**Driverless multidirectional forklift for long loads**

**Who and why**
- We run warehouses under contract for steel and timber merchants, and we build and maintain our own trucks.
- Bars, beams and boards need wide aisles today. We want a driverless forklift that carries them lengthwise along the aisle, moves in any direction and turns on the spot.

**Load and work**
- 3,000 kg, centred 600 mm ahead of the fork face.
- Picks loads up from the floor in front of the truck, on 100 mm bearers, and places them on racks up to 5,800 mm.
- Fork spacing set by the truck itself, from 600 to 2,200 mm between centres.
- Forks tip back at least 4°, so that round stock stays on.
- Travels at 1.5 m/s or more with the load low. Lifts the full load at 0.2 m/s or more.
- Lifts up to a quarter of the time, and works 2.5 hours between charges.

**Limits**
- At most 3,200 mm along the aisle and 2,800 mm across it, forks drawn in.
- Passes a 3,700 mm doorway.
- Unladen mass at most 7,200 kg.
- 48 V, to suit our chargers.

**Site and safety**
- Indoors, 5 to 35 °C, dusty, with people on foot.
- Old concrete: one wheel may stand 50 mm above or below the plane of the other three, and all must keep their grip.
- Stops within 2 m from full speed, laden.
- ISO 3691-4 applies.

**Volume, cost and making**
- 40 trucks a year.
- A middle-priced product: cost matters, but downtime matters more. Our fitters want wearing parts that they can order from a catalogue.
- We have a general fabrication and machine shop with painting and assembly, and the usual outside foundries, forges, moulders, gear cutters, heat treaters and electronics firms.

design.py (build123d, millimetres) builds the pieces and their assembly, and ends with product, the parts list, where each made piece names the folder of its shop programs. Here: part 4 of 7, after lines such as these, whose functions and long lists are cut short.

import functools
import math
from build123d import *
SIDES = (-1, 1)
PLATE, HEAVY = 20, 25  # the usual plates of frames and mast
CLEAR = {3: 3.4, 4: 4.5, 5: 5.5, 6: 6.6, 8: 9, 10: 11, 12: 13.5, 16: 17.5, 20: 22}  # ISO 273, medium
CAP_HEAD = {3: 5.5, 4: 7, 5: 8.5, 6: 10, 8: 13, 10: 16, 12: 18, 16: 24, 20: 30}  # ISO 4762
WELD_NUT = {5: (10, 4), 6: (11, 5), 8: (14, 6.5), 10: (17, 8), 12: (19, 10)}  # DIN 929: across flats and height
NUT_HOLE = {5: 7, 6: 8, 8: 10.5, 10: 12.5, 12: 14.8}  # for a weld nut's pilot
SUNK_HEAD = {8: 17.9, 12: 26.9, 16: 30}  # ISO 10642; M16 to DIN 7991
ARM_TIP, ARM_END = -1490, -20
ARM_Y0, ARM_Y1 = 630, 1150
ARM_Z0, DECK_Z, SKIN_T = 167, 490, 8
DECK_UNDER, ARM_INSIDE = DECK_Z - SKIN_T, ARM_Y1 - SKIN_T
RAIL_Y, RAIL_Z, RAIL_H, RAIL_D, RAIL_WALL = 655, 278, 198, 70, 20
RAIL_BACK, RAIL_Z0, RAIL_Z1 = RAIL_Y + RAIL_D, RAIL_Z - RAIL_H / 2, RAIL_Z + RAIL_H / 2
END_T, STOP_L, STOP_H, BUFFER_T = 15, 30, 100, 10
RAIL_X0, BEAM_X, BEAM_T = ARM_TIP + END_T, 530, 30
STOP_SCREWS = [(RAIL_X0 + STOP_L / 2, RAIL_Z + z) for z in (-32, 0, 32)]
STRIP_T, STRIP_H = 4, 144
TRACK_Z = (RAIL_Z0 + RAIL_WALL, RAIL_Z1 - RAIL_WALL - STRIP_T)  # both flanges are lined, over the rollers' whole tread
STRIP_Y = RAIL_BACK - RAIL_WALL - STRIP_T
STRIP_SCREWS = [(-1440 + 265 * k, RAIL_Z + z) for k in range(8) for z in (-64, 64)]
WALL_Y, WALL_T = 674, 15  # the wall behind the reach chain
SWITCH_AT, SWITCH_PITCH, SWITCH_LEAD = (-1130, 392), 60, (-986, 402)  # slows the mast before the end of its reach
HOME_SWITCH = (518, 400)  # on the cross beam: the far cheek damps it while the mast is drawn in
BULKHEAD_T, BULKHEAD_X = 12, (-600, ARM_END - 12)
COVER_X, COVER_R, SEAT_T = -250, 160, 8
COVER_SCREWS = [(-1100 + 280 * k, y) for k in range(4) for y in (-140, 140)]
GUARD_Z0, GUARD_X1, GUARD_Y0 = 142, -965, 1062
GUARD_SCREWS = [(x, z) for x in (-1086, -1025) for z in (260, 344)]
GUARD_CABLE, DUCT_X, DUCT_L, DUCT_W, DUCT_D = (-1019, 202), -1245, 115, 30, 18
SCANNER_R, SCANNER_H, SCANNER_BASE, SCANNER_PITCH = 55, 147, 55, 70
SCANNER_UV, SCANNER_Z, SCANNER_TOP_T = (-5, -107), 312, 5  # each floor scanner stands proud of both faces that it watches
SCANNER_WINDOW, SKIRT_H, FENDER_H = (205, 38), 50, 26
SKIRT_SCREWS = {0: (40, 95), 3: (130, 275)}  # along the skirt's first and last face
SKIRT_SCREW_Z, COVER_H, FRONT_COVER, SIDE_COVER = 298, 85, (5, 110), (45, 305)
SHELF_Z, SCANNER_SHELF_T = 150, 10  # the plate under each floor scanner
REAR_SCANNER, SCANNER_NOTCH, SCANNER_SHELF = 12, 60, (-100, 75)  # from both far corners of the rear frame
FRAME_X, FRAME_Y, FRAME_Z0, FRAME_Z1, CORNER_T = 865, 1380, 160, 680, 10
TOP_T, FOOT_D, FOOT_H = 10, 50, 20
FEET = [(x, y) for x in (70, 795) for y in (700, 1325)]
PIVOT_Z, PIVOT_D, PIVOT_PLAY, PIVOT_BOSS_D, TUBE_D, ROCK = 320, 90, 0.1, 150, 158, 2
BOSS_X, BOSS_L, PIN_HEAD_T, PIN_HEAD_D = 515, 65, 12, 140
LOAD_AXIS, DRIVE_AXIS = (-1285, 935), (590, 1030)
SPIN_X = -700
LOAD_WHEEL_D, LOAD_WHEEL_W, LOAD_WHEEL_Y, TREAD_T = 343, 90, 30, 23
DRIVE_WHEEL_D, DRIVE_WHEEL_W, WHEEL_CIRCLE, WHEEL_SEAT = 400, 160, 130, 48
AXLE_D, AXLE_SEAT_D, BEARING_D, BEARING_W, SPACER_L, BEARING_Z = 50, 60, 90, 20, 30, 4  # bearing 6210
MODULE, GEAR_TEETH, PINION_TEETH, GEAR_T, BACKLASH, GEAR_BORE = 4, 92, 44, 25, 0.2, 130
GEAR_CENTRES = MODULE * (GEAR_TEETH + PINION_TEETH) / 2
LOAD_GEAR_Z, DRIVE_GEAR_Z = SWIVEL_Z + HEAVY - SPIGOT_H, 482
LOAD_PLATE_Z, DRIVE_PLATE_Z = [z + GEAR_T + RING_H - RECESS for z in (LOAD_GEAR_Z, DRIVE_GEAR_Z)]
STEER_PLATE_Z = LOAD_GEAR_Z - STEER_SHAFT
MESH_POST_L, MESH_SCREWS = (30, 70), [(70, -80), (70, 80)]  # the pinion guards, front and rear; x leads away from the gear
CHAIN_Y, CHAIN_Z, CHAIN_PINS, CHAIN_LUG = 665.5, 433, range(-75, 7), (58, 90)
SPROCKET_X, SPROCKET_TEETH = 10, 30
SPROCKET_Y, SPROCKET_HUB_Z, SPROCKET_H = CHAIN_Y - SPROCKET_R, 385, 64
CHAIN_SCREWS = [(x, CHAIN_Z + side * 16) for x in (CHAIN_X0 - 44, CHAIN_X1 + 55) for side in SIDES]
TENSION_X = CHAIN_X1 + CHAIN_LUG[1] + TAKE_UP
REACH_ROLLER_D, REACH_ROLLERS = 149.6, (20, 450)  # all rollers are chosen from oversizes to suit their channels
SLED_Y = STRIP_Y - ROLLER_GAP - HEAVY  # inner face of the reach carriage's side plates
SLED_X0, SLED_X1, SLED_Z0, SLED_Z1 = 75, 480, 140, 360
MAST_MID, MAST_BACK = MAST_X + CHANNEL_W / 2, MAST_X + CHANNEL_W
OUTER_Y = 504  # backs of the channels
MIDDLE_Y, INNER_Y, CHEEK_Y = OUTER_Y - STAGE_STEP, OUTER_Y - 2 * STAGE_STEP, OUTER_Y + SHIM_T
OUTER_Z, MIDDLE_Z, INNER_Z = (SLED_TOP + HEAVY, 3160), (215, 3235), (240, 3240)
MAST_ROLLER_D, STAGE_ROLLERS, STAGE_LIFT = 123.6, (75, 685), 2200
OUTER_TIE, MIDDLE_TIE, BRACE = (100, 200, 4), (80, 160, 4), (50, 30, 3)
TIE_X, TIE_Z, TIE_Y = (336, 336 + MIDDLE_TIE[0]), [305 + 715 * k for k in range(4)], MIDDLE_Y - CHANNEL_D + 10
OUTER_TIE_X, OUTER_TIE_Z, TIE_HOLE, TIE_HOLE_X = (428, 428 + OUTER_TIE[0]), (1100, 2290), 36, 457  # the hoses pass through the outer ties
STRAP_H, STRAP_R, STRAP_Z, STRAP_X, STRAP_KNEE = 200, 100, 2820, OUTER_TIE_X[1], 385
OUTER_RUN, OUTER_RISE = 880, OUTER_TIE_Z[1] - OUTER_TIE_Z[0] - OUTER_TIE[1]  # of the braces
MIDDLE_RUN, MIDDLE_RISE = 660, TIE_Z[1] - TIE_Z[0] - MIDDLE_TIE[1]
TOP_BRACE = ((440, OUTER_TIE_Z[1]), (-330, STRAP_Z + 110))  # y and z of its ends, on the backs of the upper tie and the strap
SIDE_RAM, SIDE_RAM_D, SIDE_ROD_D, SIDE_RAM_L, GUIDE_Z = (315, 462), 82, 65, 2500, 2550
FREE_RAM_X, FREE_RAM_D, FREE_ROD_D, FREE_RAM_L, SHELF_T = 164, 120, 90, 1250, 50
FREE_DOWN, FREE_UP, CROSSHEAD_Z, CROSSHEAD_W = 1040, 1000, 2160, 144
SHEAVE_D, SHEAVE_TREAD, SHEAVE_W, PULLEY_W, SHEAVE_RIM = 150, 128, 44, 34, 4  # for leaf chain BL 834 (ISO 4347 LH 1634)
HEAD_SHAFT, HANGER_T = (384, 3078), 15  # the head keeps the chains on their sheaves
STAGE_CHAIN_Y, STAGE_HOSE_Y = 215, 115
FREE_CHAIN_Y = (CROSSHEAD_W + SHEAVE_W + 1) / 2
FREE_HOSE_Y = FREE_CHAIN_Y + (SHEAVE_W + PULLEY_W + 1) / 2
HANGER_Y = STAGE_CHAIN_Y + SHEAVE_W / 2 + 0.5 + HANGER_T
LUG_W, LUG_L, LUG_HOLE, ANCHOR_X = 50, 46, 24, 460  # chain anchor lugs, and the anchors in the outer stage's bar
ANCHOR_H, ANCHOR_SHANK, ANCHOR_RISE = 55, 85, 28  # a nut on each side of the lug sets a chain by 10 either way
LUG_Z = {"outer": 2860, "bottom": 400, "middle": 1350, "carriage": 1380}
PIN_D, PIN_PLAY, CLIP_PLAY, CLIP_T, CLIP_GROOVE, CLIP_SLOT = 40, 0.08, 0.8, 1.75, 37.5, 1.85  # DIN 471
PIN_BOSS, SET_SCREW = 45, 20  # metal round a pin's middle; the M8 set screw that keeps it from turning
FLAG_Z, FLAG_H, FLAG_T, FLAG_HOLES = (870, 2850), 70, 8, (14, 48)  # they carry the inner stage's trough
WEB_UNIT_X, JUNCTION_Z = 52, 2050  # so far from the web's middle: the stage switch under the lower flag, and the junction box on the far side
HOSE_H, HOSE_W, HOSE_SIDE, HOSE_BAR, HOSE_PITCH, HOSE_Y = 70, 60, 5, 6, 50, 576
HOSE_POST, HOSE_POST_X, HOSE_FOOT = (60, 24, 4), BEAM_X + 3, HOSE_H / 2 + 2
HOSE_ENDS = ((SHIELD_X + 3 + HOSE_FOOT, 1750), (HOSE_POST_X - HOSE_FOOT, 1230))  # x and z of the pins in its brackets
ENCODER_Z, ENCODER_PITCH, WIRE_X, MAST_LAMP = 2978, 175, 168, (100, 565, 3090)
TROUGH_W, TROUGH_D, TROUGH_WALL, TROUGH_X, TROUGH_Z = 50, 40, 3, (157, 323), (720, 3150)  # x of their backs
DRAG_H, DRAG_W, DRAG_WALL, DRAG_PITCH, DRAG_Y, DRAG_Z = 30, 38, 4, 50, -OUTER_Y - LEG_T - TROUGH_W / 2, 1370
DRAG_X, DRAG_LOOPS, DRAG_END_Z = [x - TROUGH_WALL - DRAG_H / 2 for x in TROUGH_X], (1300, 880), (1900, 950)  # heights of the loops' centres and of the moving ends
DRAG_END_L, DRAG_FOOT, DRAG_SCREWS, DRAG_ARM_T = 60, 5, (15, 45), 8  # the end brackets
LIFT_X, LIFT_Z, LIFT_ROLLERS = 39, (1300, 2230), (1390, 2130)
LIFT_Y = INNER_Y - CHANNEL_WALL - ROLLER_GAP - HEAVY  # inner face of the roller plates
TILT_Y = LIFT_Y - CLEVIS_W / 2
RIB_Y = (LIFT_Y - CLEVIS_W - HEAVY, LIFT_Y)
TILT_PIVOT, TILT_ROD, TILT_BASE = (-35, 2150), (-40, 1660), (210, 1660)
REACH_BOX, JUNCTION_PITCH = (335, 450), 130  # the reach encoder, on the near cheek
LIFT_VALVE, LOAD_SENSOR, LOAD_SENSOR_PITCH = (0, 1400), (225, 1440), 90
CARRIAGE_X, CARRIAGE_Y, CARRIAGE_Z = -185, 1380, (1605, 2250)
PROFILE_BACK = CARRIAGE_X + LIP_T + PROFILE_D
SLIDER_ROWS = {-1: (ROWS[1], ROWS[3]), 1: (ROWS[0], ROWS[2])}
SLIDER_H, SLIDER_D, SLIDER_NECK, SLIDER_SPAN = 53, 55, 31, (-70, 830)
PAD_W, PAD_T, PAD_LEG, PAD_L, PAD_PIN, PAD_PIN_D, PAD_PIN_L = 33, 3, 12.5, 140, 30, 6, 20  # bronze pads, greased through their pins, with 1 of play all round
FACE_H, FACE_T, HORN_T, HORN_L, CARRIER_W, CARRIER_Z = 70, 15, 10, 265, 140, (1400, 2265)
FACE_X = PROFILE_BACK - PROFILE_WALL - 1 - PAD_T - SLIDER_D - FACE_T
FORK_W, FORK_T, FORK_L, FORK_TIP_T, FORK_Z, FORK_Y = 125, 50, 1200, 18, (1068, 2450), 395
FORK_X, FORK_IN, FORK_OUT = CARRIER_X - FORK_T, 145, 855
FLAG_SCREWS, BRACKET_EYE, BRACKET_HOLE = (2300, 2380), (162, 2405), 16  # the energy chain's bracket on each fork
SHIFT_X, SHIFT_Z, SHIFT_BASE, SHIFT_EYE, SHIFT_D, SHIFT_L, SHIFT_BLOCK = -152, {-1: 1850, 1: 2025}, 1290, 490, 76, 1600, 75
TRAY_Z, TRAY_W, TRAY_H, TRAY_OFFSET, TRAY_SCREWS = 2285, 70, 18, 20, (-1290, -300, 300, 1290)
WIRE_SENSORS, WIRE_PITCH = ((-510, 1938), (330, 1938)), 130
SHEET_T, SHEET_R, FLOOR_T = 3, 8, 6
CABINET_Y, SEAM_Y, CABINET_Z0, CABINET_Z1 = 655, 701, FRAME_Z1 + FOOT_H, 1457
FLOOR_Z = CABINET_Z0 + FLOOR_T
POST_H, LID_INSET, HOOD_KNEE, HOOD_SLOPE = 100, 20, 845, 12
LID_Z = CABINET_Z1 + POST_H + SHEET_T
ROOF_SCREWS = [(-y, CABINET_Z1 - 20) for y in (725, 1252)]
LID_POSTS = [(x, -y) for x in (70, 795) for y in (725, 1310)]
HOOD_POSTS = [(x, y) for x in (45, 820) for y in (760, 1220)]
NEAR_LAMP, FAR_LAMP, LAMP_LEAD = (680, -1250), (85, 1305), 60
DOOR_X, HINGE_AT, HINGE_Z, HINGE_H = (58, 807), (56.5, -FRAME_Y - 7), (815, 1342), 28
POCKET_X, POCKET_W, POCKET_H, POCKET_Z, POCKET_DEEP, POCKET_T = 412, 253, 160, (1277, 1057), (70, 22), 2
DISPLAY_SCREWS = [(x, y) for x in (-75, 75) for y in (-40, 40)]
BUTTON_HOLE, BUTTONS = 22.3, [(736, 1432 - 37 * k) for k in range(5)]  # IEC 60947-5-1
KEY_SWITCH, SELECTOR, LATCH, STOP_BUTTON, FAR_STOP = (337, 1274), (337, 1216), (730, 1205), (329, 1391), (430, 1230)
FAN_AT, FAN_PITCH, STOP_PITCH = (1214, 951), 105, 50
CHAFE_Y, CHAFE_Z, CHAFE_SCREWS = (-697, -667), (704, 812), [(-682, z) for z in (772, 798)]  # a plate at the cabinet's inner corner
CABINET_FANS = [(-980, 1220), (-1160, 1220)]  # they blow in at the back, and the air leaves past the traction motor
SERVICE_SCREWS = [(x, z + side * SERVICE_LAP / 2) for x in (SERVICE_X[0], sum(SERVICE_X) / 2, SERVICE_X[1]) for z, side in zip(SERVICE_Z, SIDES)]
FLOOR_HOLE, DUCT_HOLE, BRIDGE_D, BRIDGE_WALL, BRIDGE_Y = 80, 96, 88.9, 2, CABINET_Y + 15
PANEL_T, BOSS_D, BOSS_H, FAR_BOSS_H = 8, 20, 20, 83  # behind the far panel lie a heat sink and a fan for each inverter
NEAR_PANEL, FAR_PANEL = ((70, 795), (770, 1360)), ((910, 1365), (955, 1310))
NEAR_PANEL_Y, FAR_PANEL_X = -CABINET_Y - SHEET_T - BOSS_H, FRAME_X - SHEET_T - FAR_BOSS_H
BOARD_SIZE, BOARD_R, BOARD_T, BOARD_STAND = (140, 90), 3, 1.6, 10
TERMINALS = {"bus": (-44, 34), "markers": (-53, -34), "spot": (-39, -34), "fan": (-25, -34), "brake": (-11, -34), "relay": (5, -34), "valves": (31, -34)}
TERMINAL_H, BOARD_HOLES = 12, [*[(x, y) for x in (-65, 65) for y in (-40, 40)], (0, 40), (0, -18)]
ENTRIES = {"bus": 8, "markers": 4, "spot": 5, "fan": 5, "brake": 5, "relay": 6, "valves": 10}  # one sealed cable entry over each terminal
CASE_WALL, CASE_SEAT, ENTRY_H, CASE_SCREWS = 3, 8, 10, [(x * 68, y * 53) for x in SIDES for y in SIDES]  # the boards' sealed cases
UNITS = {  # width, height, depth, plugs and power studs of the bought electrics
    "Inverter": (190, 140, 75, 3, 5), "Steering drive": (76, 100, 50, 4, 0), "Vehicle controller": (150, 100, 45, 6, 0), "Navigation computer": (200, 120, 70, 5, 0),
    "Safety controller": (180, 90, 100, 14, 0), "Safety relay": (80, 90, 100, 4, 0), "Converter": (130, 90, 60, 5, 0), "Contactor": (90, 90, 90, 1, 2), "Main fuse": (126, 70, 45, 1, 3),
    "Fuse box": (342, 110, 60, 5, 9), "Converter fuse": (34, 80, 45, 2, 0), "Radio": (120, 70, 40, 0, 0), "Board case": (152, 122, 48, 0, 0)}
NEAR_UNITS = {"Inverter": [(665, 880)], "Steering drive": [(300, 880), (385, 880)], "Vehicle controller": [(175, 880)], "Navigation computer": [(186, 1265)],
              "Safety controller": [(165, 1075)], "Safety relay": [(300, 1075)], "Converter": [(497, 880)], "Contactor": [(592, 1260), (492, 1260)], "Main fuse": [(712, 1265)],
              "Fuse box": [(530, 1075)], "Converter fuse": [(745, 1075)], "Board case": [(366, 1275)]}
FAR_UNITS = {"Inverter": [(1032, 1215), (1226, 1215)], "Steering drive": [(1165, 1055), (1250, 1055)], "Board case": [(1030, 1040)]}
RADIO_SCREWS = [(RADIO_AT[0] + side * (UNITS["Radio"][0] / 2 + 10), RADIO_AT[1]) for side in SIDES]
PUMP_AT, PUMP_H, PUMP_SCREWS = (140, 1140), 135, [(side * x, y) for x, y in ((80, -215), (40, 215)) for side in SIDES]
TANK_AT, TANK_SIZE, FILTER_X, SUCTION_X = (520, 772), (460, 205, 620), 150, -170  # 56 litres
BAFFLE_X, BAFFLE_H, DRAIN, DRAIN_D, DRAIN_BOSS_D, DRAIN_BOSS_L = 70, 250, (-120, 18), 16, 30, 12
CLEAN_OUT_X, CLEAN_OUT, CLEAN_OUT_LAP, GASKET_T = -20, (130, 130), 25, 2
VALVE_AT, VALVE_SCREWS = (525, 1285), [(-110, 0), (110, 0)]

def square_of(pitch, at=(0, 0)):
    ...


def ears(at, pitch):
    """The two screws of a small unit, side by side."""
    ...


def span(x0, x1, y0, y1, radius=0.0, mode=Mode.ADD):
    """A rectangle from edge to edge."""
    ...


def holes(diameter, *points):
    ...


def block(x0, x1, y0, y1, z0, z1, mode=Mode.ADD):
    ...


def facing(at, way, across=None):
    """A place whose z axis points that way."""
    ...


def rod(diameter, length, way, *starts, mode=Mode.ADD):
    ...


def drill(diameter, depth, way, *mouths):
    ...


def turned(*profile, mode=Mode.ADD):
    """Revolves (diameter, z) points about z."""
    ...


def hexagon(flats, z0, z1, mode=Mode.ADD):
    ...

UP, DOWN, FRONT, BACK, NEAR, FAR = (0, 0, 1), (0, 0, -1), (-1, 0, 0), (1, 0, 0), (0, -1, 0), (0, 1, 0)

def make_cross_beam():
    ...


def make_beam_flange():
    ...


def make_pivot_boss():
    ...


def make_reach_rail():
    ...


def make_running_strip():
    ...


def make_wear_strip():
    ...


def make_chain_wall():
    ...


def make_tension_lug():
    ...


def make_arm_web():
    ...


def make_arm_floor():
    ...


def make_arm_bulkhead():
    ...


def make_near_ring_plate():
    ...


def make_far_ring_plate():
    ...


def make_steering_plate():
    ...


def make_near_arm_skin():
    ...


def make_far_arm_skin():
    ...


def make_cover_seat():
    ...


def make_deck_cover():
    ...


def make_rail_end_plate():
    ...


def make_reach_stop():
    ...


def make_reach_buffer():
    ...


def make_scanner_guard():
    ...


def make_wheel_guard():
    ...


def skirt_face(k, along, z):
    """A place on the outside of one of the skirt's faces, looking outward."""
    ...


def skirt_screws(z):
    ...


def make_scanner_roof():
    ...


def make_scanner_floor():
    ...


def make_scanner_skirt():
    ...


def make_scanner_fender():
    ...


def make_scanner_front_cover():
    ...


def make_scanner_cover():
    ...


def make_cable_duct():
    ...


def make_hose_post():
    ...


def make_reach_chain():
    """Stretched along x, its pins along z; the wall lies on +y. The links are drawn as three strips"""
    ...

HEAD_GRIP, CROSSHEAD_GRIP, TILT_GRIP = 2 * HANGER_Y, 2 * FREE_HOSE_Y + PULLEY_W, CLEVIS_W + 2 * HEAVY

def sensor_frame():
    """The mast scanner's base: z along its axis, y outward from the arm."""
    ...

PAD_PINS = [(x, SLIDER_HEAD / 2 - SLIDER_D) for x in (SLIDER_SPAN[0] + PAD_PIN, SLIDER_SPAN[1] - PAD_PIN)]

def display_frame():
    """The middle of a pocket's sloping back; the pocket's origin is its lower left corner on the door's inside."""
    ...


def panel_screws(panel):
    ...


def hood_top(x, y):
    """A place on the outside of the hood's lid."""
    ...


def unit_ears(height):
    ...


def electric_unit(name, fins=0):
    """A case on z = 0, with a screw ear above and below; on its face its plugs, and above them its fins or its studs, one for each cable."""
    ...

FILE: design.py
def make_board_case():
    width, height, depth, *_ = UNITS["Board case"]
    with BuildPart() as case:
        with BuildSketch():
            RectangleRounded(width, height, 6)
        extrude(amount=depth)
        unit_ears(height)
        with BuildSketch(Plane.XY.offset(CASE_WALL)):
            RectangleRounded(width - 2 * CASE_WALL, height - 2 * CASE_WALL, 3)
            holes(13, *CASE_SCREWS)
        extrude(amount=depth, mode=Mode.SUBTRACT)
        rod(8, CASE_SEAT, UP, *[(x, y, 0) for x, y in BOARD_HOLES])
        drill(3, CASE_SEAT - 1, DOWN, *[(x, y, CASE_SEAT) for x, y in BOARD_HOLES])
        drill(4, 12, DOWN, *[(x, y, depth) for x, y in CASE_SCREWS])
    return case.part


def make_case_lid():
    """Its gasket and the rubber inserts of its split cable entries are drawn as part of it"""
    with BuildPart() as lid:
        with BuildSketch():
            RectangleRounded(*UNITS["Board case"][:2], 6)
            holes(CLEAR[4], *CASE_SCREWS)
        extrude(amount=CASE_WALL)
        for name, diameter in ENTRIES.items():
            rod(diameter + 8, ENTRY_H, UP, (*TERMINALS[name], 0))
            drill(diameter, ENTRY_H, UP, (*TERMINALS[name], 0))
    return lid.part


def make_blind_plug():
    with BuildPart() as plug:  # the near board has no valves
        turned((0, -ENTRY_H), (ENTRIES["valves"] + 0.4, -ENTRY_H), (ENTRIES["valves"] + 0.4, 0), (14, 0), (14, 2), (0, 2))
    return plug.part


def make_inverter():
    return electric_unit("Inverter")


def make_steering_drive():
    return electric_unit("Steering drive", 5)


def make_vehicle_controller():
    return electric_unit("Vehicle controller")


def make_navigation_computer():
    return electric_unit("Navigation computer", 14)


def make_safety_controller():
    return electric_unit("Safety controller")


def make_converter():
    return electric_unit("Converter", 9)


def make_contactor():
    return electric_unit("Contactor")


def make_main_fuse():
    return electric_unit("Main fuse")


def make_fuse_box():
    return electric_unit("Fuse box")


def make_safety_relay():
    return electric_unit("Safety relay")


def make_converter_fuse():
    return electric_unit("Converter fuse")


def make_radio():
    width, height, depth, *_ = UNITS["Radio"]
    with BuildPart() as case:
        block(-width / 2, width / 2, -height / 2, height / 2, 0, depth)
        block(-width / 2 - 18, width / 2 + 18, -12, 12, 0, 4)
        rod(10, 80, NEAR, (-40, -height / 2, depth - 8), (40, -height / 2, depth - 8))  # aerials
        drill(CLEAR[6], 4, UP, *[(x, y, 0) for x, y in ears((0, 0), RADIO_SCREWS[1][0] - RADIO_SCREWS[0][0])])
    return case.part


def sensor_box(size, pitch, offset=0):
    """A small case on z = 0, its two screw ears along x."""
    with BuildPart() as case:
        with BuildSketch():
            span(-size[0] / 2, size[0] / 2, offset - size[1] / 2, offset + size[1] / 2, 8)
        extrude(amount=size[2])
        block(-pitch / 2 - 8, pitch / 2 + 8, -10, 10, 0, 4)
        drill(CLEAR[6], 4, UP, *[(x, y, 0) for x, y in ears((0, 0), pitch)])
    return case.part


def make_height_encoder():
    return sensor_box((148, 100, 90), ENCODER_PITCH, -36)


def make_fork_encoder():
    return sensor_box((105, 66, 50), WIRE_PITCH)


def make_reach_encoder():
    return sensor_box((105, 66, 50), JUNCTION_PITCH)


def make_reach_switch():
    return sensor_box((44, 26, 40), SWITCH_PITCH)


def make_safe_switch():
    return sensor_box((44, 26, 15), SWITCH_PITCH)


def make_load_sensor():
    return sensor_box((66, 36, 40), LOAD_SENSOR_PITCH)


def make_junction_box():
    return sensor_box((110, 60, 24), JUNCTION_PITCH)


def make_fork_sensor():
    with BuildPart() as sensor:
        turned((0, -20), (12, -20), (12, 0), (14, 0), (14, 14), (0, 14))
        hexagon(17, 0, 6)
    return sensor.part


def make_scanner_housing():
    with BuildPart() as housing:
        turned((0, 0), (2 * SCANNER_R - 6, 0), (2 * SCANNER_R, 3), (2 * SCANNER_R, SCANNER_BASE), (0, SCANNER_BASE))
        drill(6, 12, UP, *[(x, y, 0) for x, y in ears((0, 0), SCANNER_PITCH)])
    return housing.part


def make_scanner_window():
    with BuildPart() as window:
        turned((0, SCANNER_BASE), (2 * SCANNER_R - 2, SCANNER_BASE), (2 * SCANNER_R - 2, 90), (68, 94), (92, SCANNER_H - 10), (92, SCANNER_H - 3), (84, SCANNER_H), (0, SCANNER_H))
        block(SCANNER_R - 5, SCANNER_R, -14, 14, SCANNER_BASE + 8, SCANNER_BASE + 26, mode=Mode.SUBTRACT)  # its display, between four keys
        for turn in (-28, 28):
            with Locations(Rot(0, 0, turn)):
                rod(6, 5, BACK, *[(SCANNER_R - 5, 0, SCANNER_BASE + z) for z in (12, 23)])
    return window.part


SPOT_HEAD = Pos(0, 0, 80) * Rot(0, 110, 0)  # a spot lamp looks 20 degrees down


def make_spot_lamp():
    with BuildPart() as head:
        turned((0, -42), (44, -42), (78, -28), (96, -4), (100, 12), (100, 26), (86, 26), (86, 20), (0, 20))
        with Locations((0, 0, -25)), GridLocations(0, 10, 1, 8):  # cooling ribs
            Box(100, 5, 40, mode=Mode.SUBTRACT)
        turned((0, -34), (38, -34), (66, -22), (84, -5), (0, -5))
    with BuildPart() as lamp:
        add(SPOT_HEAD * head.part)
        turned((0, -18), (8, -18), (8, 0), (40, 0), (40, 5), (0, 5))
        block(-22, -2, -12, 12, 4, 55)
    return lamp.part


def make_spot_lens():
    with BuildPart() as glass:
        turned((0, 20), (86, 20), (86, 24), (50, 29), (0, 31))
    with BuildPart() as lens:
        add(SPOT_HEAD * glass.part)
    return lens.part


def grommet(hole, bore, plate):
    with BuildPart() as ring:
        turned((bore, -plate - 2), (hole + 2, -plate - 2), (hole + 3, -plate), (hole, -plate), (hole, 0), (hole + 6, 0), (hole + 4, 2), (bore, 2))
    return ring.part


def make_lamp_grommet():
    return grommet(12, 5.4, SHEET_T)


def make_bracket_grommet():
    return grommet(BRACKET_HOLE, 9, SHEET_T)


def make_floor_grommet():
    return grommet(FLOOR_HOLE, FLOOR_HOLE - 8, FLOOR_T)


def make_duct_grommet():
    return grommet(DUCT_HOLE, DUCT_HOLE - 8, SHEET_T)


def make_tie_grommet():
    return grommet(TIE_HOLE, TIE_HOLE - 6, OUTER_TIE[2])


def make_marker_lamp():
    with BuildPart() as lamp:
        turned((0, -22), (19, -22), (20.8, -18), (20.8, 0), (27, 0), (27, 2), (18, 4), (0, 4))  # the grommet is squeezed in a hole of 20
    return lamp.part


def panel_control(knob):
    """For a 22 mm hole, with its contacts behind the panel."""
    with BuildPart() as control:
        turned((0, -50), (20, -50), (20, -14), (22, -14), (22, 0), (29.5, 0), (29.5, 9), (23, 11), (23, 12), (0, 12))
        if knob:
            block(-knob / 2, knob / 2, -12, 12, 11, 28)
    return control.part


def make_push_button():
    return panel_control(0)


def make_selector():
    return panel_control(7)


def make_key_switch():
    return panel_control(2.5)

def make_panel_nut():
    with BuildPart() as nut:
        hexagon(27, 0, 5)
        drill(22, 5, UP, (0, 0, 0))
    return nut.part


def make_stop_box():
    with BuildPart() as box:
        with BuildSketch():
            RectangleRounded(70, 68, 7)
        extrude(amount=24)
        drill(4, 10, UP, *[(x, y, 0) for x, y in ears((0, 0), STOP_PITCH)])
    return box.part


def make_stop_head():
    with BuildPart() as head:
        turned((0, 24), (28, 24), (28, 38), (40, 38), (40, 50), (32, 55), (0, 56))
    return head.part


def display(screen, keys):
    with BuildPart() as case:
        with BuildSketch():
            RectangleRounded(215, 140, 8)
        extrude(amount=16)
        block(-screen / 2, screen / 2, -54, 54, 14, 16, mode=Mode.SUBTRACT)
        if keys:
            with Locations((0, 0, 17)), GridLocations(180, 27, 2, 4):
                Box(20, 20, 2)
        drill(4, 10, UP, *[(x, y, 0) for x, y in DISPLAY_SCREWS])
    return case.part


def screen_glass(width):
    with BuildPart() as glass:
        block(-width / 2, width / 2, -54, 54, 14, 15.5)
    return glass.part


def make_touch_panel():
    return display(180, False)


def make_touch_screen():
    return screen_glass(180)


def make_truck_display():
    return display(140, True)


def make_truck_screen():
    return screen_glass(140)


def make_fan_frame():
    with BuildPart() as frame:
        with BuildSketch():
            RectangleRounded(120, 120, 6)
            holes(116, (0, 0))
            holes(4, *square_of(FAN_PITCH))
        extrude(amount=25)
        block(-59, 59, -3, 3, 21, 25)
        rod(42, 4, UP, (0, 0, 21))
    return frame.part


def make_fan_rotor():
    with BuildPart() as rotor:
        rod(42, 19, UP, (0, 0, 2))
        with Locations(*[Rot(0, 0, 360 * k / 7) * Pos(36, 0, 11) * Rot(35, 0, 0) for k in range(7)]):
            Box(38, 24, 1.5)
    return rotor.part


def make_hinge_leaf():
    """On the cabinet; the pin is the z axis, and the cabinet's face lies 7 toward +y."""
    with BuildPart() as leaf:
        block(-26, -7.5, 3, 7, -HINGE_H / 2, HINGE_H / 2)
        block(-12, -7.5, -5, 7, -HINGE_H / 2, HINGE_H / 2)
        block(-12, -2, -5, 0, HINGE_H / 2, HINGE_H / 2 + 5)
        block(-12, 0, -14, -5, HINGE_H / 2 + 0.5, HINGE_H / 2 + 5)  # the door's stop
        for z in (-HINGE_H / 2, HINGE_H / 2 - 5):
            rod(13, 5, UP, (0, 0, z))
            block(-12, 0, -5, 5, z, z + 5)
        rod(6, HINGE_H, UP, (0, 0, -HINGE_H / 2))
    return leaf.part


def make_hinge_strap():
    with BuildPart() as strap:
        block(7, 106, 0, 7, -HINGE_H / 2, HINGE_H / 2)
        block(0, 8, 0, 6, 5.1 - HINGE_H / 2, HINGE_H / 2 - 5.1)
        rod(13, HINGE_H - 10.2, UP, (0, 0, 5.1 - HINGE_H / 2))
        drill(6.1, HINGE_H, UP, (0, 0, -HINGE_H / 2))
    return strap.part


def make_latch_housing():
    with BuildPart() as housing:
        with BuildSketch():
            span(-15, 15, -122, 15, 8)
        extrude(amount=6)
        rod(22, 12, DOWN, (0, 0, 0))
        drill(12.1, 18, DOWN, (0, 0, 6))
    return housing.part


def make_latch_spindle():
    with BuildPart() as spindle:
        turned((0, -12.1), (12, -12.1), (12, 6.1), (24, 6.1), (24, 14), (0, 14))
        block(-8, 8, -112, 0, 6.1, 11)  # the handle
        block(-4, 4, -4, 4, -15.9, -12)
        drill(5, 14, UP, (0, 0, -15.9))
    return spindle.part


def make_latch_cam():
    with BuildPart() as cam:
        block(-12, 34, -10, 10, -16.1, -12.1)
        block(30, 34, -10, 10, -16.1, -SHEET_T)
        block(30, 92, -10, 10, -SHEET_T - 4, -SHEET_T)
        block(-4, 4, -4, 4, -17, -12, mode=Mode.SUBTRACT)
    return cam.part


def make_rubber_mount():
    with BuildPart() as mount:
        turned((0, -10), (10, -10), (10, 0), (FOOT_D, 0), (FOOT_D, 2), (FOOT_D - 6, 6), (FOOT_D - 6, FOOT_H - 6), (FOOT_D, FOOT_H - 2), (FOOT_D, FOOT_H), (10, FOOT_H), (10, FOOT_H - 12), (0, FOOT_H - 12))
    return mount.part


def standoff(size, length, flats):
    with BuildPart() as post:
        hexagon(flats, 0, length)
        rod(size, size + 3, DOWN, (0, 0, 0))
        drill(size, 2.5 * size, DOWN, (0, 0, length))
    return post.part


def make_lid_post():
    return standoff(6, POST_H, 10)


def make_front_guard_post():
    return standoff(6, MESH_POST_L[0], 10)


def make_rear_guard_post():
    return standoff(6, MESH_POST_L[1], 10)


def make_board_post():
    return standoff(3, BOARD_STAND, 5.5)


@functools.cache
def make_screw(kind, size, length):
    """The origin is the face that bears on the work, or the top of a countersunk head or a set screw."""
    shank = [(0, -length), (size - 1, -length), (size, 0.5 - length)]
    with BuildPart() as screw:
        if kind == "ISO4762":
            top, head = size, CAP_HEAD[size]
            turned(*shank, (size, 0), (head, 0), (head, 0.9 * top), (0.88 * head, top), (0, top))
        elif kind == "ISO7380":
            top, head = 0.55 * size, {4: 7.6, 5: 9.5}.get(size, 1.75 * size)
            turned(*shank, (size, 0), (head, 0), (head, 0.15 * top), (0.8 * head, 0.6 * top), (0.42 * head, top), (0, top))
        elif kind == "ISO4026":
            top = 0
            turned(*shank, (size, 0), (0, 0))
        elif kind == "ISO4017":
            turned(*shank, (size, 0), (0, 0))
            hexagon(1.5 * size, 0, 0.625 * size)
        else:
            top, head = 0, SUNK_HEAD[size]
            turned(*shank, (size, (size - head) / 2), (head, 0), (0, 0))
        if kind != "ISO4017":
            hexagon((0.8 if kind == "ISO4762" else 0.6) * size, top - 0.4 * size, top, Mode.SUBTRACT)
    return screw.part


def hexagon_nut(size, flats, height):
    with BuildPart() as nut:  # ISO 4032
        hexagon(flats, 0, height)
        drill(size, height, UP, (0, 0, 0))
    return nut.part


def make_lamp_nut():
    return hexagon_nut(8, 13, 6.8)


def make_anchor_nut():
    return hexagon_nut(20, 30, 18)


def weld_nut(size):
    with BuildPart() as nut:
        hexagon(WELD_NUT[size][0], 0, WELD_NUT[size][1])
        rod(NUT_HOLE[size] - 0.2, 0.12 * size, DOWN, (0, 0, 0))
        drill(size, 2 * size, DOWN, (0, 0, WELD_NUT[size][1]))
    return nut.part


def make_guard_nut():
    return weld_nut(12)


def make_floor_nut():
    return weld_nut(10)


def make_roof_nut():
    return weld_nut(6)


def make_hood_nut():
    return weld_nut(8)


def make_chafe_nut():
    return weld_nut(6)


def make_skirt_nut():
    return weld_nut(5)


def make_guard_washer():
    with BuildPart() as washer:  # ISO 7089
        turned((13, 0), (24, 0), (24, 2.5), (13, 2.5))
    return washer.part


# ---------------------------------------------------------------- where the pieces lie


def level(z, side=1, thickness=0):
    """For a plate drawn in x and y; on the near side it lies the other way up."""
    return Pos(0, 0, z) if side > 0 else Pos(0, 0, z + thickness) * Rot(180, 0, 0)


def lengthwise(y, side, thickness):
    """For a plate drawn in x and z, its inner face y from the middle."""
    return Pos(0, y + thickness if side > 0 else -y, 0) * Rot(90, 0, 0)


def crosswise(x, side=1, thickness=0):
    """For a plate drawn in y and z, its front face at x."""
    return facing((x, 0, 0), BACK, FAR) if side > 0 else facing((x + thickness, 0, 0), FRONT, NEAR)


def both(placer, at, thickness):
    return [placer(at, side, thickness) for side in SIDES]


def outward(x, y, z, side):
    return facing((x, side * y, z), (0, side, 0))


def inward(x, y, z, side):
    return facing((x, side * y, z), (0, -side, 0))


def on(places, z=0, points=((0, 0),)):
    """The same pattern on each of several places."""
    return [place * Pos(x, y, z) for place in places for x, y in points]


def shifted(places, by):
    return [place * by for place in places]


def heading(x, y):
    """The angle at which a station's axle points at the spot that the truck turns about."""
    return math.degrees(math.atan2(-y, SPIN_X - x)) - 90


def pinion_place(x, y, way):
    """Beside the steering gear at x, y, turned so that the teeth mesh."""
    toward = 90 - 90 * way
    return Pos(x + way * GEAR_CENTRES, y) * Rot(0, 0, toward + 180 + 180 / PINION_TEETH + (toward - heading(x, y)) * GEAR_TEETH / PINION_TEETH)


def leaning(x, z, way, run, rise):
    """For a brace across the mast, about its middle; its top leans toward this side."""
    return facing((x, 0, z), (0, way * run, rise), (0, way * rise, -run))


HERE, OVER, ROUND = [Location()], Rot(180, 0, 0), Rot(0, 0, 180)
HANDS = ("near", "far")
LOAD_XY, DRIVE_XY = [[(x, side * y) for side in SIDES] for x, y in (LOAD_AXIS, DRIVE_AXIS)]
LOAD_AXES, DRIVE_AXES = [[Pos(x, y) for x, y in points] for points in (LOAD_XY, DRIVE_XY)]
LOAD_SWIVELS, DRIVE_SWIVELS = [[Pos(x, y) * Rot(0, 0, heading(x, y)) for x, y in points] for points in (LOAD_XY, DRIVE_XY)]
GEARS = on(LOAD_SWIVELS, LOAD_GEAR_Z) + on(DRIVE_SWIVELS, DRIVE_GEAR_Z)
RINGS = on(LOAD_AXES, LOAD_GEAR_Z + GEAR_T) + on(DRIVE_AXES, DRIVE_GEAR_Z + GEAR_T)
PINIONS = on([pinion_place(x, y, 1) for x, y in LOAD_XY], LOAD_GEAR_Z) + shifted([pinion_place(x, y, -1) for x, y in DRIVE_XY], Pos(0, 0, DRIVE_GEAR_Z + GEAR_T) * OVER)
STEERING_MOTORS = [Pos(x + GEAR_CENTRES, y, STEER_PLATE_Z) for x, y in LOAD_XY] + [facing((x - GEAR_CENTRES, y, DRIVE_PLATE_Z + HEAVY), DOWN, (0, y, 0)) for x, y in DRIVE_XY]
GUARD_FEET = [Pos(x + GEAR_CENTRES, y, STEER_PLATE_Z + HEAVY) for x, y in LOAD_XY], [Pos(x - GEAR_CENTRES, y, DRIVE_PLATE_Z) * ROUND * OVER for x, y in DRIVE_XY]
PINION_GUARDS = shifted(on(GUARD_FEET[0], MESH_POST_L[0] + SHEET_T), OVER) + on(GUARD_FEET[1], MESH_POST_L[1])
LOAD_WHEELS = [swivel * outward(0, LOAD_WHEEL_Y, LOAD_WHEEL_D / 2, side) for swivel in LOAD_SWIVELS for side in SIDES]
BEARINGS = [wheel * Pos(0, 0, BEARING_Z + z) for wheel in LOAD_WHEELS for z in (0, BEARING_W + SPACER_L)]
AXLE_ENDS = on(LOAD_WHEELS, BEARING_Z + 2 * BEARING_W + SPACER_L)
WHEEL_SHAFTS = shifted(DRIVE_SWIVELS, facing((0, 0, DRIVE_WHEEL_D / 2), FAR))
DRIVE_WHEELS = shifted(WHEEL_SHAFTS, Pos(0, 0, DRIVE_WHEEL_W / 2) * OVER)
TRACTION_MOTORS = on(DRIVE_AXES, DRIVE_PLATE_Z + HEAVY)
PIVOT = [facing((BOSS_X, 0, PIVOT_Z), BACK, FAR)]

FRONT_CORNER = [Pos(ARM_TIP, -ARM_Y1 - SKIN_T)]
FAR_CORNERS = [Pos(FRAME_X + REAR_SCANNER, FRAME_Y + REAR_SCANNER), Pos(-REAR_SCANNER, FRAME_Y + REAR_SCANNER) * Rot(0, 0, 90)]  # the second sees into the step beside the far arm
FAR_SCANNERS = shifted(FAR_CORNERS, Pos(0, 0, SCANNER_Z) * Rot(0, 0, -45) * OVER)
SCANNERS = [FRONT_CORNER[0] * Pos(*SCANNER_UV, SCANNER_Z) * OVER, FAR_SCANNERS[0], sensor_frame().location, FAR_SCANNERS[1]]
SCANNER_COVERS = [FRONT_CORNER[0] * skirt_face(k, 0, 0) for k in SKIRT_SCREWS]
SKIRT_BOLTS, FENDER_BOLTS = [[FRONT_CORNER[0] * place for place in skirt_screws(z)] for z in (SKIRT_SCREW_Z, SHELF_Z + SCANNER_SHELF_T / 2)]
REACH_SWITCH = [facing((SWITCH_AT[0], WALL_Y, SWITCH_AT[1]), NEAR, BACK)]
SAFE_SWITCHES = [facing((MAST_MID - WEB_UNIT_X, -OUTER_Y, FLAG_Z[0]), NEAR, UP), facing((BEAM_X, *HOME_SWITCH), FRONT, UP)]  # stages closed, mast drawn in
GUARD_BOLTS = [outward(x, ARM_Y1 + SKIN_T, z, side) for side in SIDES for x, z in GUARD_SCREWS]
SPOT_LAMPS = [Pos(*NEAR_LAMP, LID_Z) * Rot(0, 0, -90), hood_top(*FAR_LAMP) * ROUND, Pos(MAST_LAMP) * ROUND]

REACH_MOTORS = [Pos(SPROCKET_X, side * SPROCKET_Y, SLED_Z1 - PLATE) for side in SIDES]
SPROCKETS = [Pos(SPROCKET_X, side * SPROCKET_Y, SPROCKET_HUB_Z) for side in SIDES]
REACH_STUBS = [outward(x, SLED_Y + HEAVY, RAIL_Z, side) for side in SIDES for x in REACH_ROLLERS]
MAST_STUBS = [outward(MAST_MID, y, z, side) for y, heights in ((MIDDLE_Y, [MIDDLE_Z[0] + z for z in STAGE_ROLLERS]), (INNER_Y, [INNER_Z[0] + z for z in STAGE_ROLLERS]),
                                                               (LIFT_Y + HEAVY, LIFT_ROLLERS)) for side in SIDES for z in heights]
SHAFT_ENDS = on(PINIONS, GEAR_T) + on(SPROCKETS, SPROCKET_H) + AXLE_ENDS
SIDE_RAMS = [Pos(SIDE_RAM[0], side * SIDE_RAM[1], OUTER_Z[0]) for side in SIDES]
FREE_RAM = [Pos(FREE_RAM_X, 0, INNER_Z[0] + SHELF_T)]
HEAD_AXLE, CROSSHEAD_AXLE = facing((HEAD_SHAFT[0], 0, HEAD_SHAFT[1]), FAR), facing((FREE_RAM_X, 0, CROSSHEAD_Z), FAR)
SHEAVES, PULLEYS = [[axle * Pos(0, 0, side * y - width / 2) for axle, y in zip((HEAD_AXLE, CROSSHEAD_AXLE), apart) for side in SIDES]
                    for width, apart in ((SHEAVE_W, (STAGE_CHAIN_Y, FREE_CHAIN_Y)), (PULLEY_W, (STAGE_HOSE_Y, FREE_HOSE_Y)))]
LUGS = [Pos(x, side * y, LUG_Z[name]) * Rot(0, 0, turn) for name, x, y, turn in (
    ("outer", ANCHOR_X + LUG_HOLE, STAGE_CHAIN_Y, 180), ("bottom", MAST_BACK + PLATE, STAGE_CHAIN_Y, 0),
    ("middle", MAST_BACK, FREE_CHAIN_Y, 180), ("carriage", LIFT_X + HEAVY, FREE_CHAIN_Y, 0)) for side in SIDES]
LUG_TOPS = on(LUGS, HEAVY, [(LUG_HOLE, 0)])
ANCHORS = on(LUG_TOPS, ANCHOR_RISE)
TILT_PINS = [outward(x, TILT_Y, z, side) for x, z in (TILT_BASE, TILT_PIVOT, TILT_ROD) for side in SIDES]
CIRCLIPS = [pin * end * Pos(0, 0, grip / 2 + CLIP_PLAY + 0.05) for pin, grip in zip([HEAD_AXLE, CROSSHEAD_AXLE, *TILT_PINS], [HEAD_GRIP, CROSSHEAD_GRIP] + 6 * [TILT_GRIP]) for end in (HERE[0], OVER)]
SET_SCREWS = [facing((x, side * y, z), way) * Pos(0, 0, (PIN_D - PIN_PLAY) / 2 + SET_SCREW) for (x, z), y, way in (
    (HEAD_SHAFT, HANGER_Y - HANGER_T / 2, BACK), (TILT_BASE, RIB_Y[0] + HEAVY / 2, BACK),
    *[(at, y + HEAVY / 2, way) for at, way in ((TILT_PIVOT, UP), (TILT_ROD, DOWN)) for y in RIB_Y]) for side in SIDES]
TILT_CYLINDERS = [Pos(TILT_BASE[0], side * TILT_Y, TILT_BASE[1]) * ROUND for side in SIDES]
MIDDLE_BRACES = [leaning(sum(TIE_X) / 2, (z0 + z1) / 2, way, MIDDLE_RUN, MIDDLE_RISE) for z0, z1, way in zip(TIE_Z, TIE_Z[1:], (1, -1, 1))]
BRACE_X = OUTER_TIE_X[1] - 2 * OUTER_TIE[2] - BRACE[1]
OUTER_BRACES = [leaning(BRACE_X + BRACE[1] / 2, sum(OUTER_TIE_Z) / 2, 1, OUTER_RUN, OUTER_RISE)]
TOP_BRACES = [Pos(0, (y0 + y1) / 2) * leaning(STRAP_X + BRACE[1] / 2, (z0 + z1) / 2, -1, y0 - y1, z1 - z0) for (y0, z0), (y1, z1) in [TOP_BRACE]]
ENERGY_CHAINS = [Pos(x, DRAG_Y, TROUGH_Z[1] - DRAG_END_L) for x in DRAG_X]
DRAG_ENDS = [Pos(LIFT_X - DRAG_ARM_T - DRAG_H / 2, DRAG_Y, DRAG_END_Z[0]), Pos(TROUGH_X[0] + DRAG_H / 2, DRAG_Y, DRAG_END_Z[1]) * ROUND]
HOSE_BRACKETS = [Pos(x, HOSE_Y, z) * Rot(0, 0, turn) for (x, z), turn in zip(HOSE_ENDS, (0, 180))]
HEIGHT_ENCODER = [facing((MAST_MID, OUTER_Y, ENCODER_Z), FAR, UP)]
REACH_ENCODER = [facing((REACH_BOX[0], -CHEEK_Y - HEAVY, REACH_BOX[1]), NEAR, BACK)]
JUNCTION_BOX = [facing((MAST_MID + WEB_UNIT_X, OUTER_Y, JUNCTION_Z), FAR, UP)]
CARRIAGE_VALVES, LOAD_SENSORS = [facing((LIFT_X, *LIFT_VALVE), FRONT, FAR)], [facing((LIFT_X, *LOAD_SENSOR), FRONT, UP)]

SLIDERS = [facing((FACE_X + FACE_T, side * FORK_Y, row), FRONT, (0, -side, 0)) for side in SIDES for row in SLIDER_ROWS[side]]
PADS = [slider * facing((end, edge * (SLIDER_H / 2 + PAD_T), z), (-way, 0, 0), (0, 0, -edge * way))
        for slider in SLIDERS for end, way, (_, z) in zip(SLIDER_SPAN, SIDES, PAD_PINS) for edge in SIDES]
SLIDER_ENDS = [slider * facing((end, 0, z), (way, 0, 0)) for slider in SLIDERS for end, way, (_, z) in zip(SLIDER_SPAN, SIDES, PAD_PINS)]
FORKS = [Pos(FORK_X, side * FORK_Y + FORK_W / 2) * Rot(90, 0, 0) for side in SIDES]
SHIFT_CYLINDERS = [facing((SHIFT_X, -side * SHIFT_BASE, SHIFT_Z[side]), (0, side, 0), BACK) for side in SIDES]
FORK_ENCODERS = [facing((PROFILE_BACK, y, z), FRONT, FAR) for y, z in WIRE_SENSORS]
TRAY_POSTS = [Pos(PROFILE_BACK + HEAVY / 2, y, CARRIAGE_Z[1]) for y in TRAY_SCREWS]

MOUNTS = [Pos(x, side * y, FRAME_Z1) for side in SIDES for x, y in FEET]
ROOF_BOLTS = [facing((x, y, z), way) for x, way in ((0, FRONT), (FRAME_X, BACK)) for y, z in ROOF_SCREWS]
DOOR_FACE = lengthwise(FRAME_Y, -1, 0)
POCKETS = [Pos(POCKET_X, SHEET_T - FRAME_Y, z) for z in POCKET_Z]
DISPLAYS = shifted(POCKETS, display_frame().location)
CONTROLS = on([DOOR_FACE], 0, [*BUTTONS, SELECTOR, KEY_SWITCH, LATCH])
STOPS = [DOOR_FACE * Pos(STOP_BUTTON), facing((FAR_STOP[0], FRAME_Y, FAR_STOP[1]), FAR, FRONT)]
HINGES = [Pos(*HINGE_AT, z) for z in HINGE_Z]
PANELS = [lengthwise(-NEAR_PANEL_Y, -1, PANEL_T), crosswise(FAR_PANEL_X - PANEL_T)]
POSTS = on(HERE, CABINET_Z1, LID_POSTS) + [hood_top(x, y) * Pos(0, 0, -SHEET_T - POST_H) * Rot(0, 0, 180 * (x > FRAME_X / 2)) for x, y in HOOD_POSTS]
FANS = [facing((SHEET_T, *FAN_AT), BACK, FAR), *[facing((FRAME_X - SHEET_T, *at), FRONT, FAR) for at in CABINET_FANS + FAR_UNITS["Inverter"]]]
CHAFE_BOLTS = [facing((0, y, z), FRONT) for y, z in CHAFE_SCREWS]
SERVICE_BOLTS = [outward(x, FRAME_Y, z, 1) for x, z in SERVICE_SCREWS]
PUMP, TANK, MAIN_VALVES = [[Pos(*at, FLOOR_Z)] for at in (PUMP_AT, TANK_AT, VALVE_AT)]
TANK_TOP = on(TANK, FLOOR_T + TANK_SIZE[2])
TANK_COVER, TANK_DRAIN = on(TANK_TOP, FLOOR_T, [(CLEAN_OUT_X, 0)]), shifted(TANK, outward(DRAIN[0], TANK_SIZE[1] / 2, FLOOR_T + DRAIN[1], 1))


def panelled(near, far):
    """Places on the faces of the two mounting panels."""
    return [facing((x, NEAR_PANEL_Y - PANEL_T, z), NEAR, BACK) for x, z in near] + [facing((FAR_PANEL_X - PANEL_T, y, z), FRONT, NEAR) for y, z in far]


def units(name):
    return panelled(NEAR_UNITS[name], FAR_UNITS.get(name, []))


BOARDS, CASE_LIDS = [on(units("Board case"), z) for z in (CASE_SEAT, UNITS["Board case"][2])]
HEAT_SINKS = shifted(on(units("Inverter")[1:], -PANEL_T), OVER)
PANEL_BOLTS = panelled(panel_screws(NEAR_PANEL), panel_screws(FAR_PANEL))

SCREWS = {  # standard, size and length
    "Pivot screw": ("ISO4762", 12, 30), "Strip screw": ("ISO7380", 6, 12), "Chain screw": ("ISO7380", 10, 30), "Reach stop screw": ("ISO4762", 12, 45),
    "Cover screw": ("ISO10642", 8, 16), "Guard screw": ("ISO4762", 12, 30), "Hatch screw": ("ISO7380", 8, 12), "Scanner screw": ("ISO7380", 6, 12),
    "Skirt screw": ("ISO7380", 5, 10), "Inner ring screw": ("ISO4762", 16, 65), "Outer ring screw": ("ISO4762", 16, 55), "Steering motor screw": ("ISO4762", 10, 40),
    "End screw": ("ISO10642", 12, 30), "Disc screw": ("ISO7380", 5, 12), "Wheel bolt": ("ISO4017", 16, 35), "Traction motor screw": ("ISO4762", 8, 30),
    "Brake screw": ("ISO4762", 8, 80), "Reach motor screw": ("ISO4762", 12, 35), "Mast bolt": ("ISO4017", 20, 45), "Ram foot screw": ("ISO4762", 16, 45),
    "Ram head screw": ("ISO4762", 16, 80), "Free ram screw": ("ISO4762", 16, 70), "Flag screw": ("ISO7380", 8, 20), "Shield screw": ("ISO7380", 6, 12),
    "Energy chain screw": ("ISO7380", 5, 8), "Cradle screw": ("ISO7380", 8, 12), "Sensor screw": ("ISO4762", 6, 12), "Carriage valve screw": ("ISO4762", 6, 16),
    "Slider screw": ("DIN7991", 16, 40), "Fork screw": ("DIN7991", 16, 70), "Bracket screw": ("ISO7380", 6, 12), "Cylinder screw": ("ISO4762", 20, 100),
    "Rod screw": ("ISO4762", 20, 50), "Tray screw": ("ISO4762", 8, 50), "Mount screw": ("ISO4762", 10, 16), "Roof screw": ("ISO7380", 6, 12),
    "Lid screw": ("ISO7380", 6, 12), "Radio screw": ("ISO7380", 6, 12), "Panel screw": ("ISO4762", 8, 20), "Unit screw": ("ISO4762", 6, 12),
    "Board screw": ("ISO4762", 3, 6), "Display screw": ("ISO7380", 4, 10), "Stop screw": ("ISO7380", 4, 12), "Cam screw": ("ISO7380", 5, 10),
    "Fan screw": ("ISO7380", 4, 16), "Pump screw": ("ISO4762", 10, 30), "Tank screw": ("ISO4762", 10, 20), "Filter screw": ("ISO4762", 6, 12),
    "Set screw": ("ISO4026", 8, SET_SCREW), "Wire screw": ("ISO4762", 6, 10),
    "Pinion guard screw": ("ISO7380", 6, 12), "Junction screw": ("ISO4762", 6, 12), "Battery screw": ("ISO4762", 10, 25),
    "Shelf screw": ("ISO7380", 6, 20), "Fender screw": ("ISO7380", 5, 12), "Tension screw": ("ISO4762", 10, 70), "Switch screw": ("ISO4762", 6, 16),
    "Cylinder foot screw": ("ISO4762", 10, 25), "Service screw": ("ISO7380", 8, 16), "Tank cover screw": ("ISO4762", 6, 16),
    "Clamp screw": ("ISO7380", 5, 12), "Tie screw": ("ISO7380", 8, 16), "Chafe screw": ("ISO7380", 6, 12), "Safe switch screw": ("ISO4762", 6, 12),
    "Hose chain screw": ("ISO7380", 6, 10), "Sprocket cover screw": ("ISO7380", 6, 12), "Heat sink screw": ("ISO4762", 5, 16), "Case screw": ("ISO4762", 4, 12)}

# The bodies
ARMS, REAR, SLED, MIDDLE, INNER, CROSSHEAD, LIFT, TILT, DOOR = [[name] for name in (
    "front frame", "rear frame", "reach carriage", "middle stage", "inner stage", "crosshead", "lift carriage", "positioner", "door")]
STATIONS = [f"{hand} {end}" for end in ("front", "rear") for hand in HANDS]
SWIVELS, STEERING = [f"{station} swivel" for station in STATIONS], [f"{station} pinion" for station in STATIONS]
IDLERS = [f"{hand} {which} load wheel" for hand in HANDS for which in ("outer", "inner")]
DRIVERS, COUNTERS, ROTORS, REACH_SHAFTS, BARRELS, RODS, CARRIERS = [[f"{hand} {name}" for hand in HANDS] for name in (
    "drive wheel", "countershaft", "rotor", "sprocket", "tilt barrel", "tilt rod", "fork")]
SHEAVE_BODIES, PULLEY_BODIES = [[f"{hand} {which} {name}" for which in ("head", "crosshead") for hand in HANDS] for name in ("sheave", "pulley")]
ROLLERS = [f"{stage} roller {k + 1}" for stage in ("reach", "middle", "inner", "carriage") for k in range(4)]
END_BODIES = STEERING + REACH_SHAFTS + [swivel for swivel in SWIVELS[:2] for _ in SIDES]
LUG_BODIES = SLED + 2 * INNER + LIFT
HOSE_RUNS = ["front hose run", "rear hose run"]

COPIES = {}  # piece: the body and the place of each of its copies


def copies_of(name, piece, bodies, places):
    """The bodies share the copies evenly, in order."""
    COPIES[name] = [(bodies[k * len(bodies) // len(places)], place) for k, place in enumerate(places)]
    return [place * piece for place in places]


def placed(make, bodies, places):
    return copies_of(make.__name__[5:].replace("_", " ").capitalize(), make(), bodies, places)


def screwed(name, bodies, places):
    return copies_of(name, make_screw(*SCREWS[name]), bodies, places)


if __name__ == "__main__":
    assembly = Compound(children=[
        *placed(make_cross_beam, ARMS, [crosswise(BEAM_X)]),  # Cross beam
        *placed(make_beam_flange, ARMS, [level(ARM_Z0)]),  # Beam flange
        *placed(make_hose_post, ARMS, [Pos(HOSE_POST_X, HOSE_Y, DECK_Z) * Rot(0, 0, -90)]),  # Hose post
        *placed(make_pivot_boss, ARMS, PIVOT),  # Pivot boss
        *placed(make_reach_rail, ARMS, [facing((RAIL_X0, s * RAIL_BACK, RAIL_Z), BACK, (0, 0, s)) for s in SIDES]),  # Reach rail
        *placed(make_running_strip, ARMS, [level(z, s, STRIP_T) for s in SIDES for z in TRACK_Z]),  # Running strip
        *placed(make_arm_web, ARMS, both(lengthwise, RAIL_BACK, PLATE)),  # Arm web
        *placed(make_arm_floor, ARMS, both(level, ARM_Z0, RAIL_Z0 - ARM_Z0)),  # Arm floor
        *placed(make_chain_wall, ARMS, both(lengthwise, WALL_Y, WALL_T)),  # Chain wall
        *placed(make_arm_bulkhead, ARMS, [crosswise(x, s, BULKHEAD_T) for s in SIDES for x in BULKHEAD_X]),  # Arm bulkhead
        *placed(make_near_ring_plate, ARMS, [level(LOAD_PLATE_Z)]),  # Near ring plate
        *placed(make_far_ring_plate, ARMS, [level(LOAD_PLATE_Z)]),  # Far ring plate
        *placed(make_steering_plate, ARMS, both(level, STEER_PLATE_Z, HEAVY)),  # Steering plate
        *placed(make_near_arm_skin, ARMS, HERE),  # Near arm skin
        *placed(make_far_arm_skin, ARMS, HERE),  # Far arm skin
        *placed(make_cover_seat, ARMS, both(level, DECK_UNDER - SEAT_T, SEAT_T)),  # Cover seat
        *placed(make_deck_cover, ARMS, [Pos(0, (s - 1) * LOAD_AXIS[1], DECK_UNDER) for s in SIDES]),  # Deck cover
        *screwed("Cover screw", ARMS, on([Pos(0, y) for _, y in LOAD_XY], DECK_Z, COVER_SCREWS)),  # Cover screw

        *placed(make_wear_strip, ARMS, both(lengthwise, STRIP_Y, STRIP_T)),  # Wear strip
        *screwed("Strip screw", ARMS, [inward(x, STRIP_Y, z, s) for s in SIDES for x, z in STRIP_SCREWS]),  # Strip screw
        *placed(make_reach_chain, ARMS, [Pos(0, s * CHAIN_Y, CHAIN_Z) * level(0, s) for s in SIDES]),  # Reach chain
        *screwed("Chain screw", ARMS, [inward(x, 2 * CHAIN_Y - WALL_Y, z, s) for s in SIDES for x, z in CHAIN_SCREWS]),  # Chain screw
        *placed(make_tension_lug, ARMS, both(crosswise, TENSION_X, PLATE)),  # Tension lug
        *screwed("Tension screw", ARMS, [facing((TENSION_X + PLATE, s * CHAIN_Y, CHAIN_Z), BACK) for s in SIDES]),  # Tension screw
        *placed(make_reach_switch, ARMS, REACH_SWITCH),  # Reach switch
        *screwed("Switch screw", ARMS, on(REACH_SWITCH, 4, ears((0, 0), SWITCH_PITCH))),  # Switch screw
        *placed(make_safe_switch, SLED + ARMS, SAFE_SWITCHES),  # Safe switch
        *screwed("Safe switch screw", SLED + ARMS, on(SAFE_SWITCHES, 4, ears((0, 0), SWITCH_PITCH))),  # Safe switch screw
        *placed(make_rail_end_plate, ARMS, both(crosswise, ARM_TIP, END_T)),  # Rail end plate
        *placed(make_reach_stop, ARMS, [Pos(RAIL_X0 + STOP_L / 2, s * (STRIP_Y - HEAVY / 2), RAIL_Z) for s in SIDES]),  # Reach stop
        *placed(make_reach_buffer, ARMS, both(crosswise, RAIL_X0 + STOP_L, BUFFER_T)),  # Reach buffer
        *screwed("Reach stop screw", ARMS, [inward(x, STRIP_Y - HEAVY, z, s) for s in SIDES for x, z in STOP_SCREWS]),  # Reach stop screw
        *placed(make_scanner_guard, ARMS, HERE),  # Scanner guard
        *placed(make_wheel_guard, ARMS, HERE),  # Wheel guard
        *placed(make_guard_nut, ARMS, [facing((x, s * ARM_INSIDE, z), (0, -s, 0), BACK) for s in SIDES for x, z in GUARD_SCREWS]),  # Guard nut
        *placed(make_guard_washer, ARMS, GUARD_BOLTS),  # Guard washer
        *screwed("Guard screw", ARMS, on(GUARD_BOLTS, 2.5)),  # Guard screw
        *placed(make_cable_duct, ARMS, [facing((DUCT_X, -ARM_Y1 - SKIN_T - DUCT_D, GUARD_CABLE[1]), BACK, DOWN)]),  # Cable duct
        *placed(make_scanner_floor, ARMS, on(FRONT_CORNER, SHELF_Z)),  # Scanner floor
        *placed(make_scanner_fender, ARMS, on(FRONT_CORNER, GUARD_Z0)),  # Scanner fender
        *screwed("Fender screw", ARMS, FENDER_BOLTS),  # Fender screw
        *placed(make_scanner_roof, ARMS, on(FRONT_CORNER, SCANNER_Z)),  # Scanner roof
        *placed(make_scanner_skirt, ARMS, on(FRONT_CORNER, SCANNER_Z - SKIRT_H)),  # Scanner skirt
        *placed(make_scanner_front_cover, ARMS, SCANNER_COVERS[:1]),  # Scanner front cover
        *placed(make_scanner_cover, ARMS, SCANNER_COVERS[1:]),  # Scanner cover
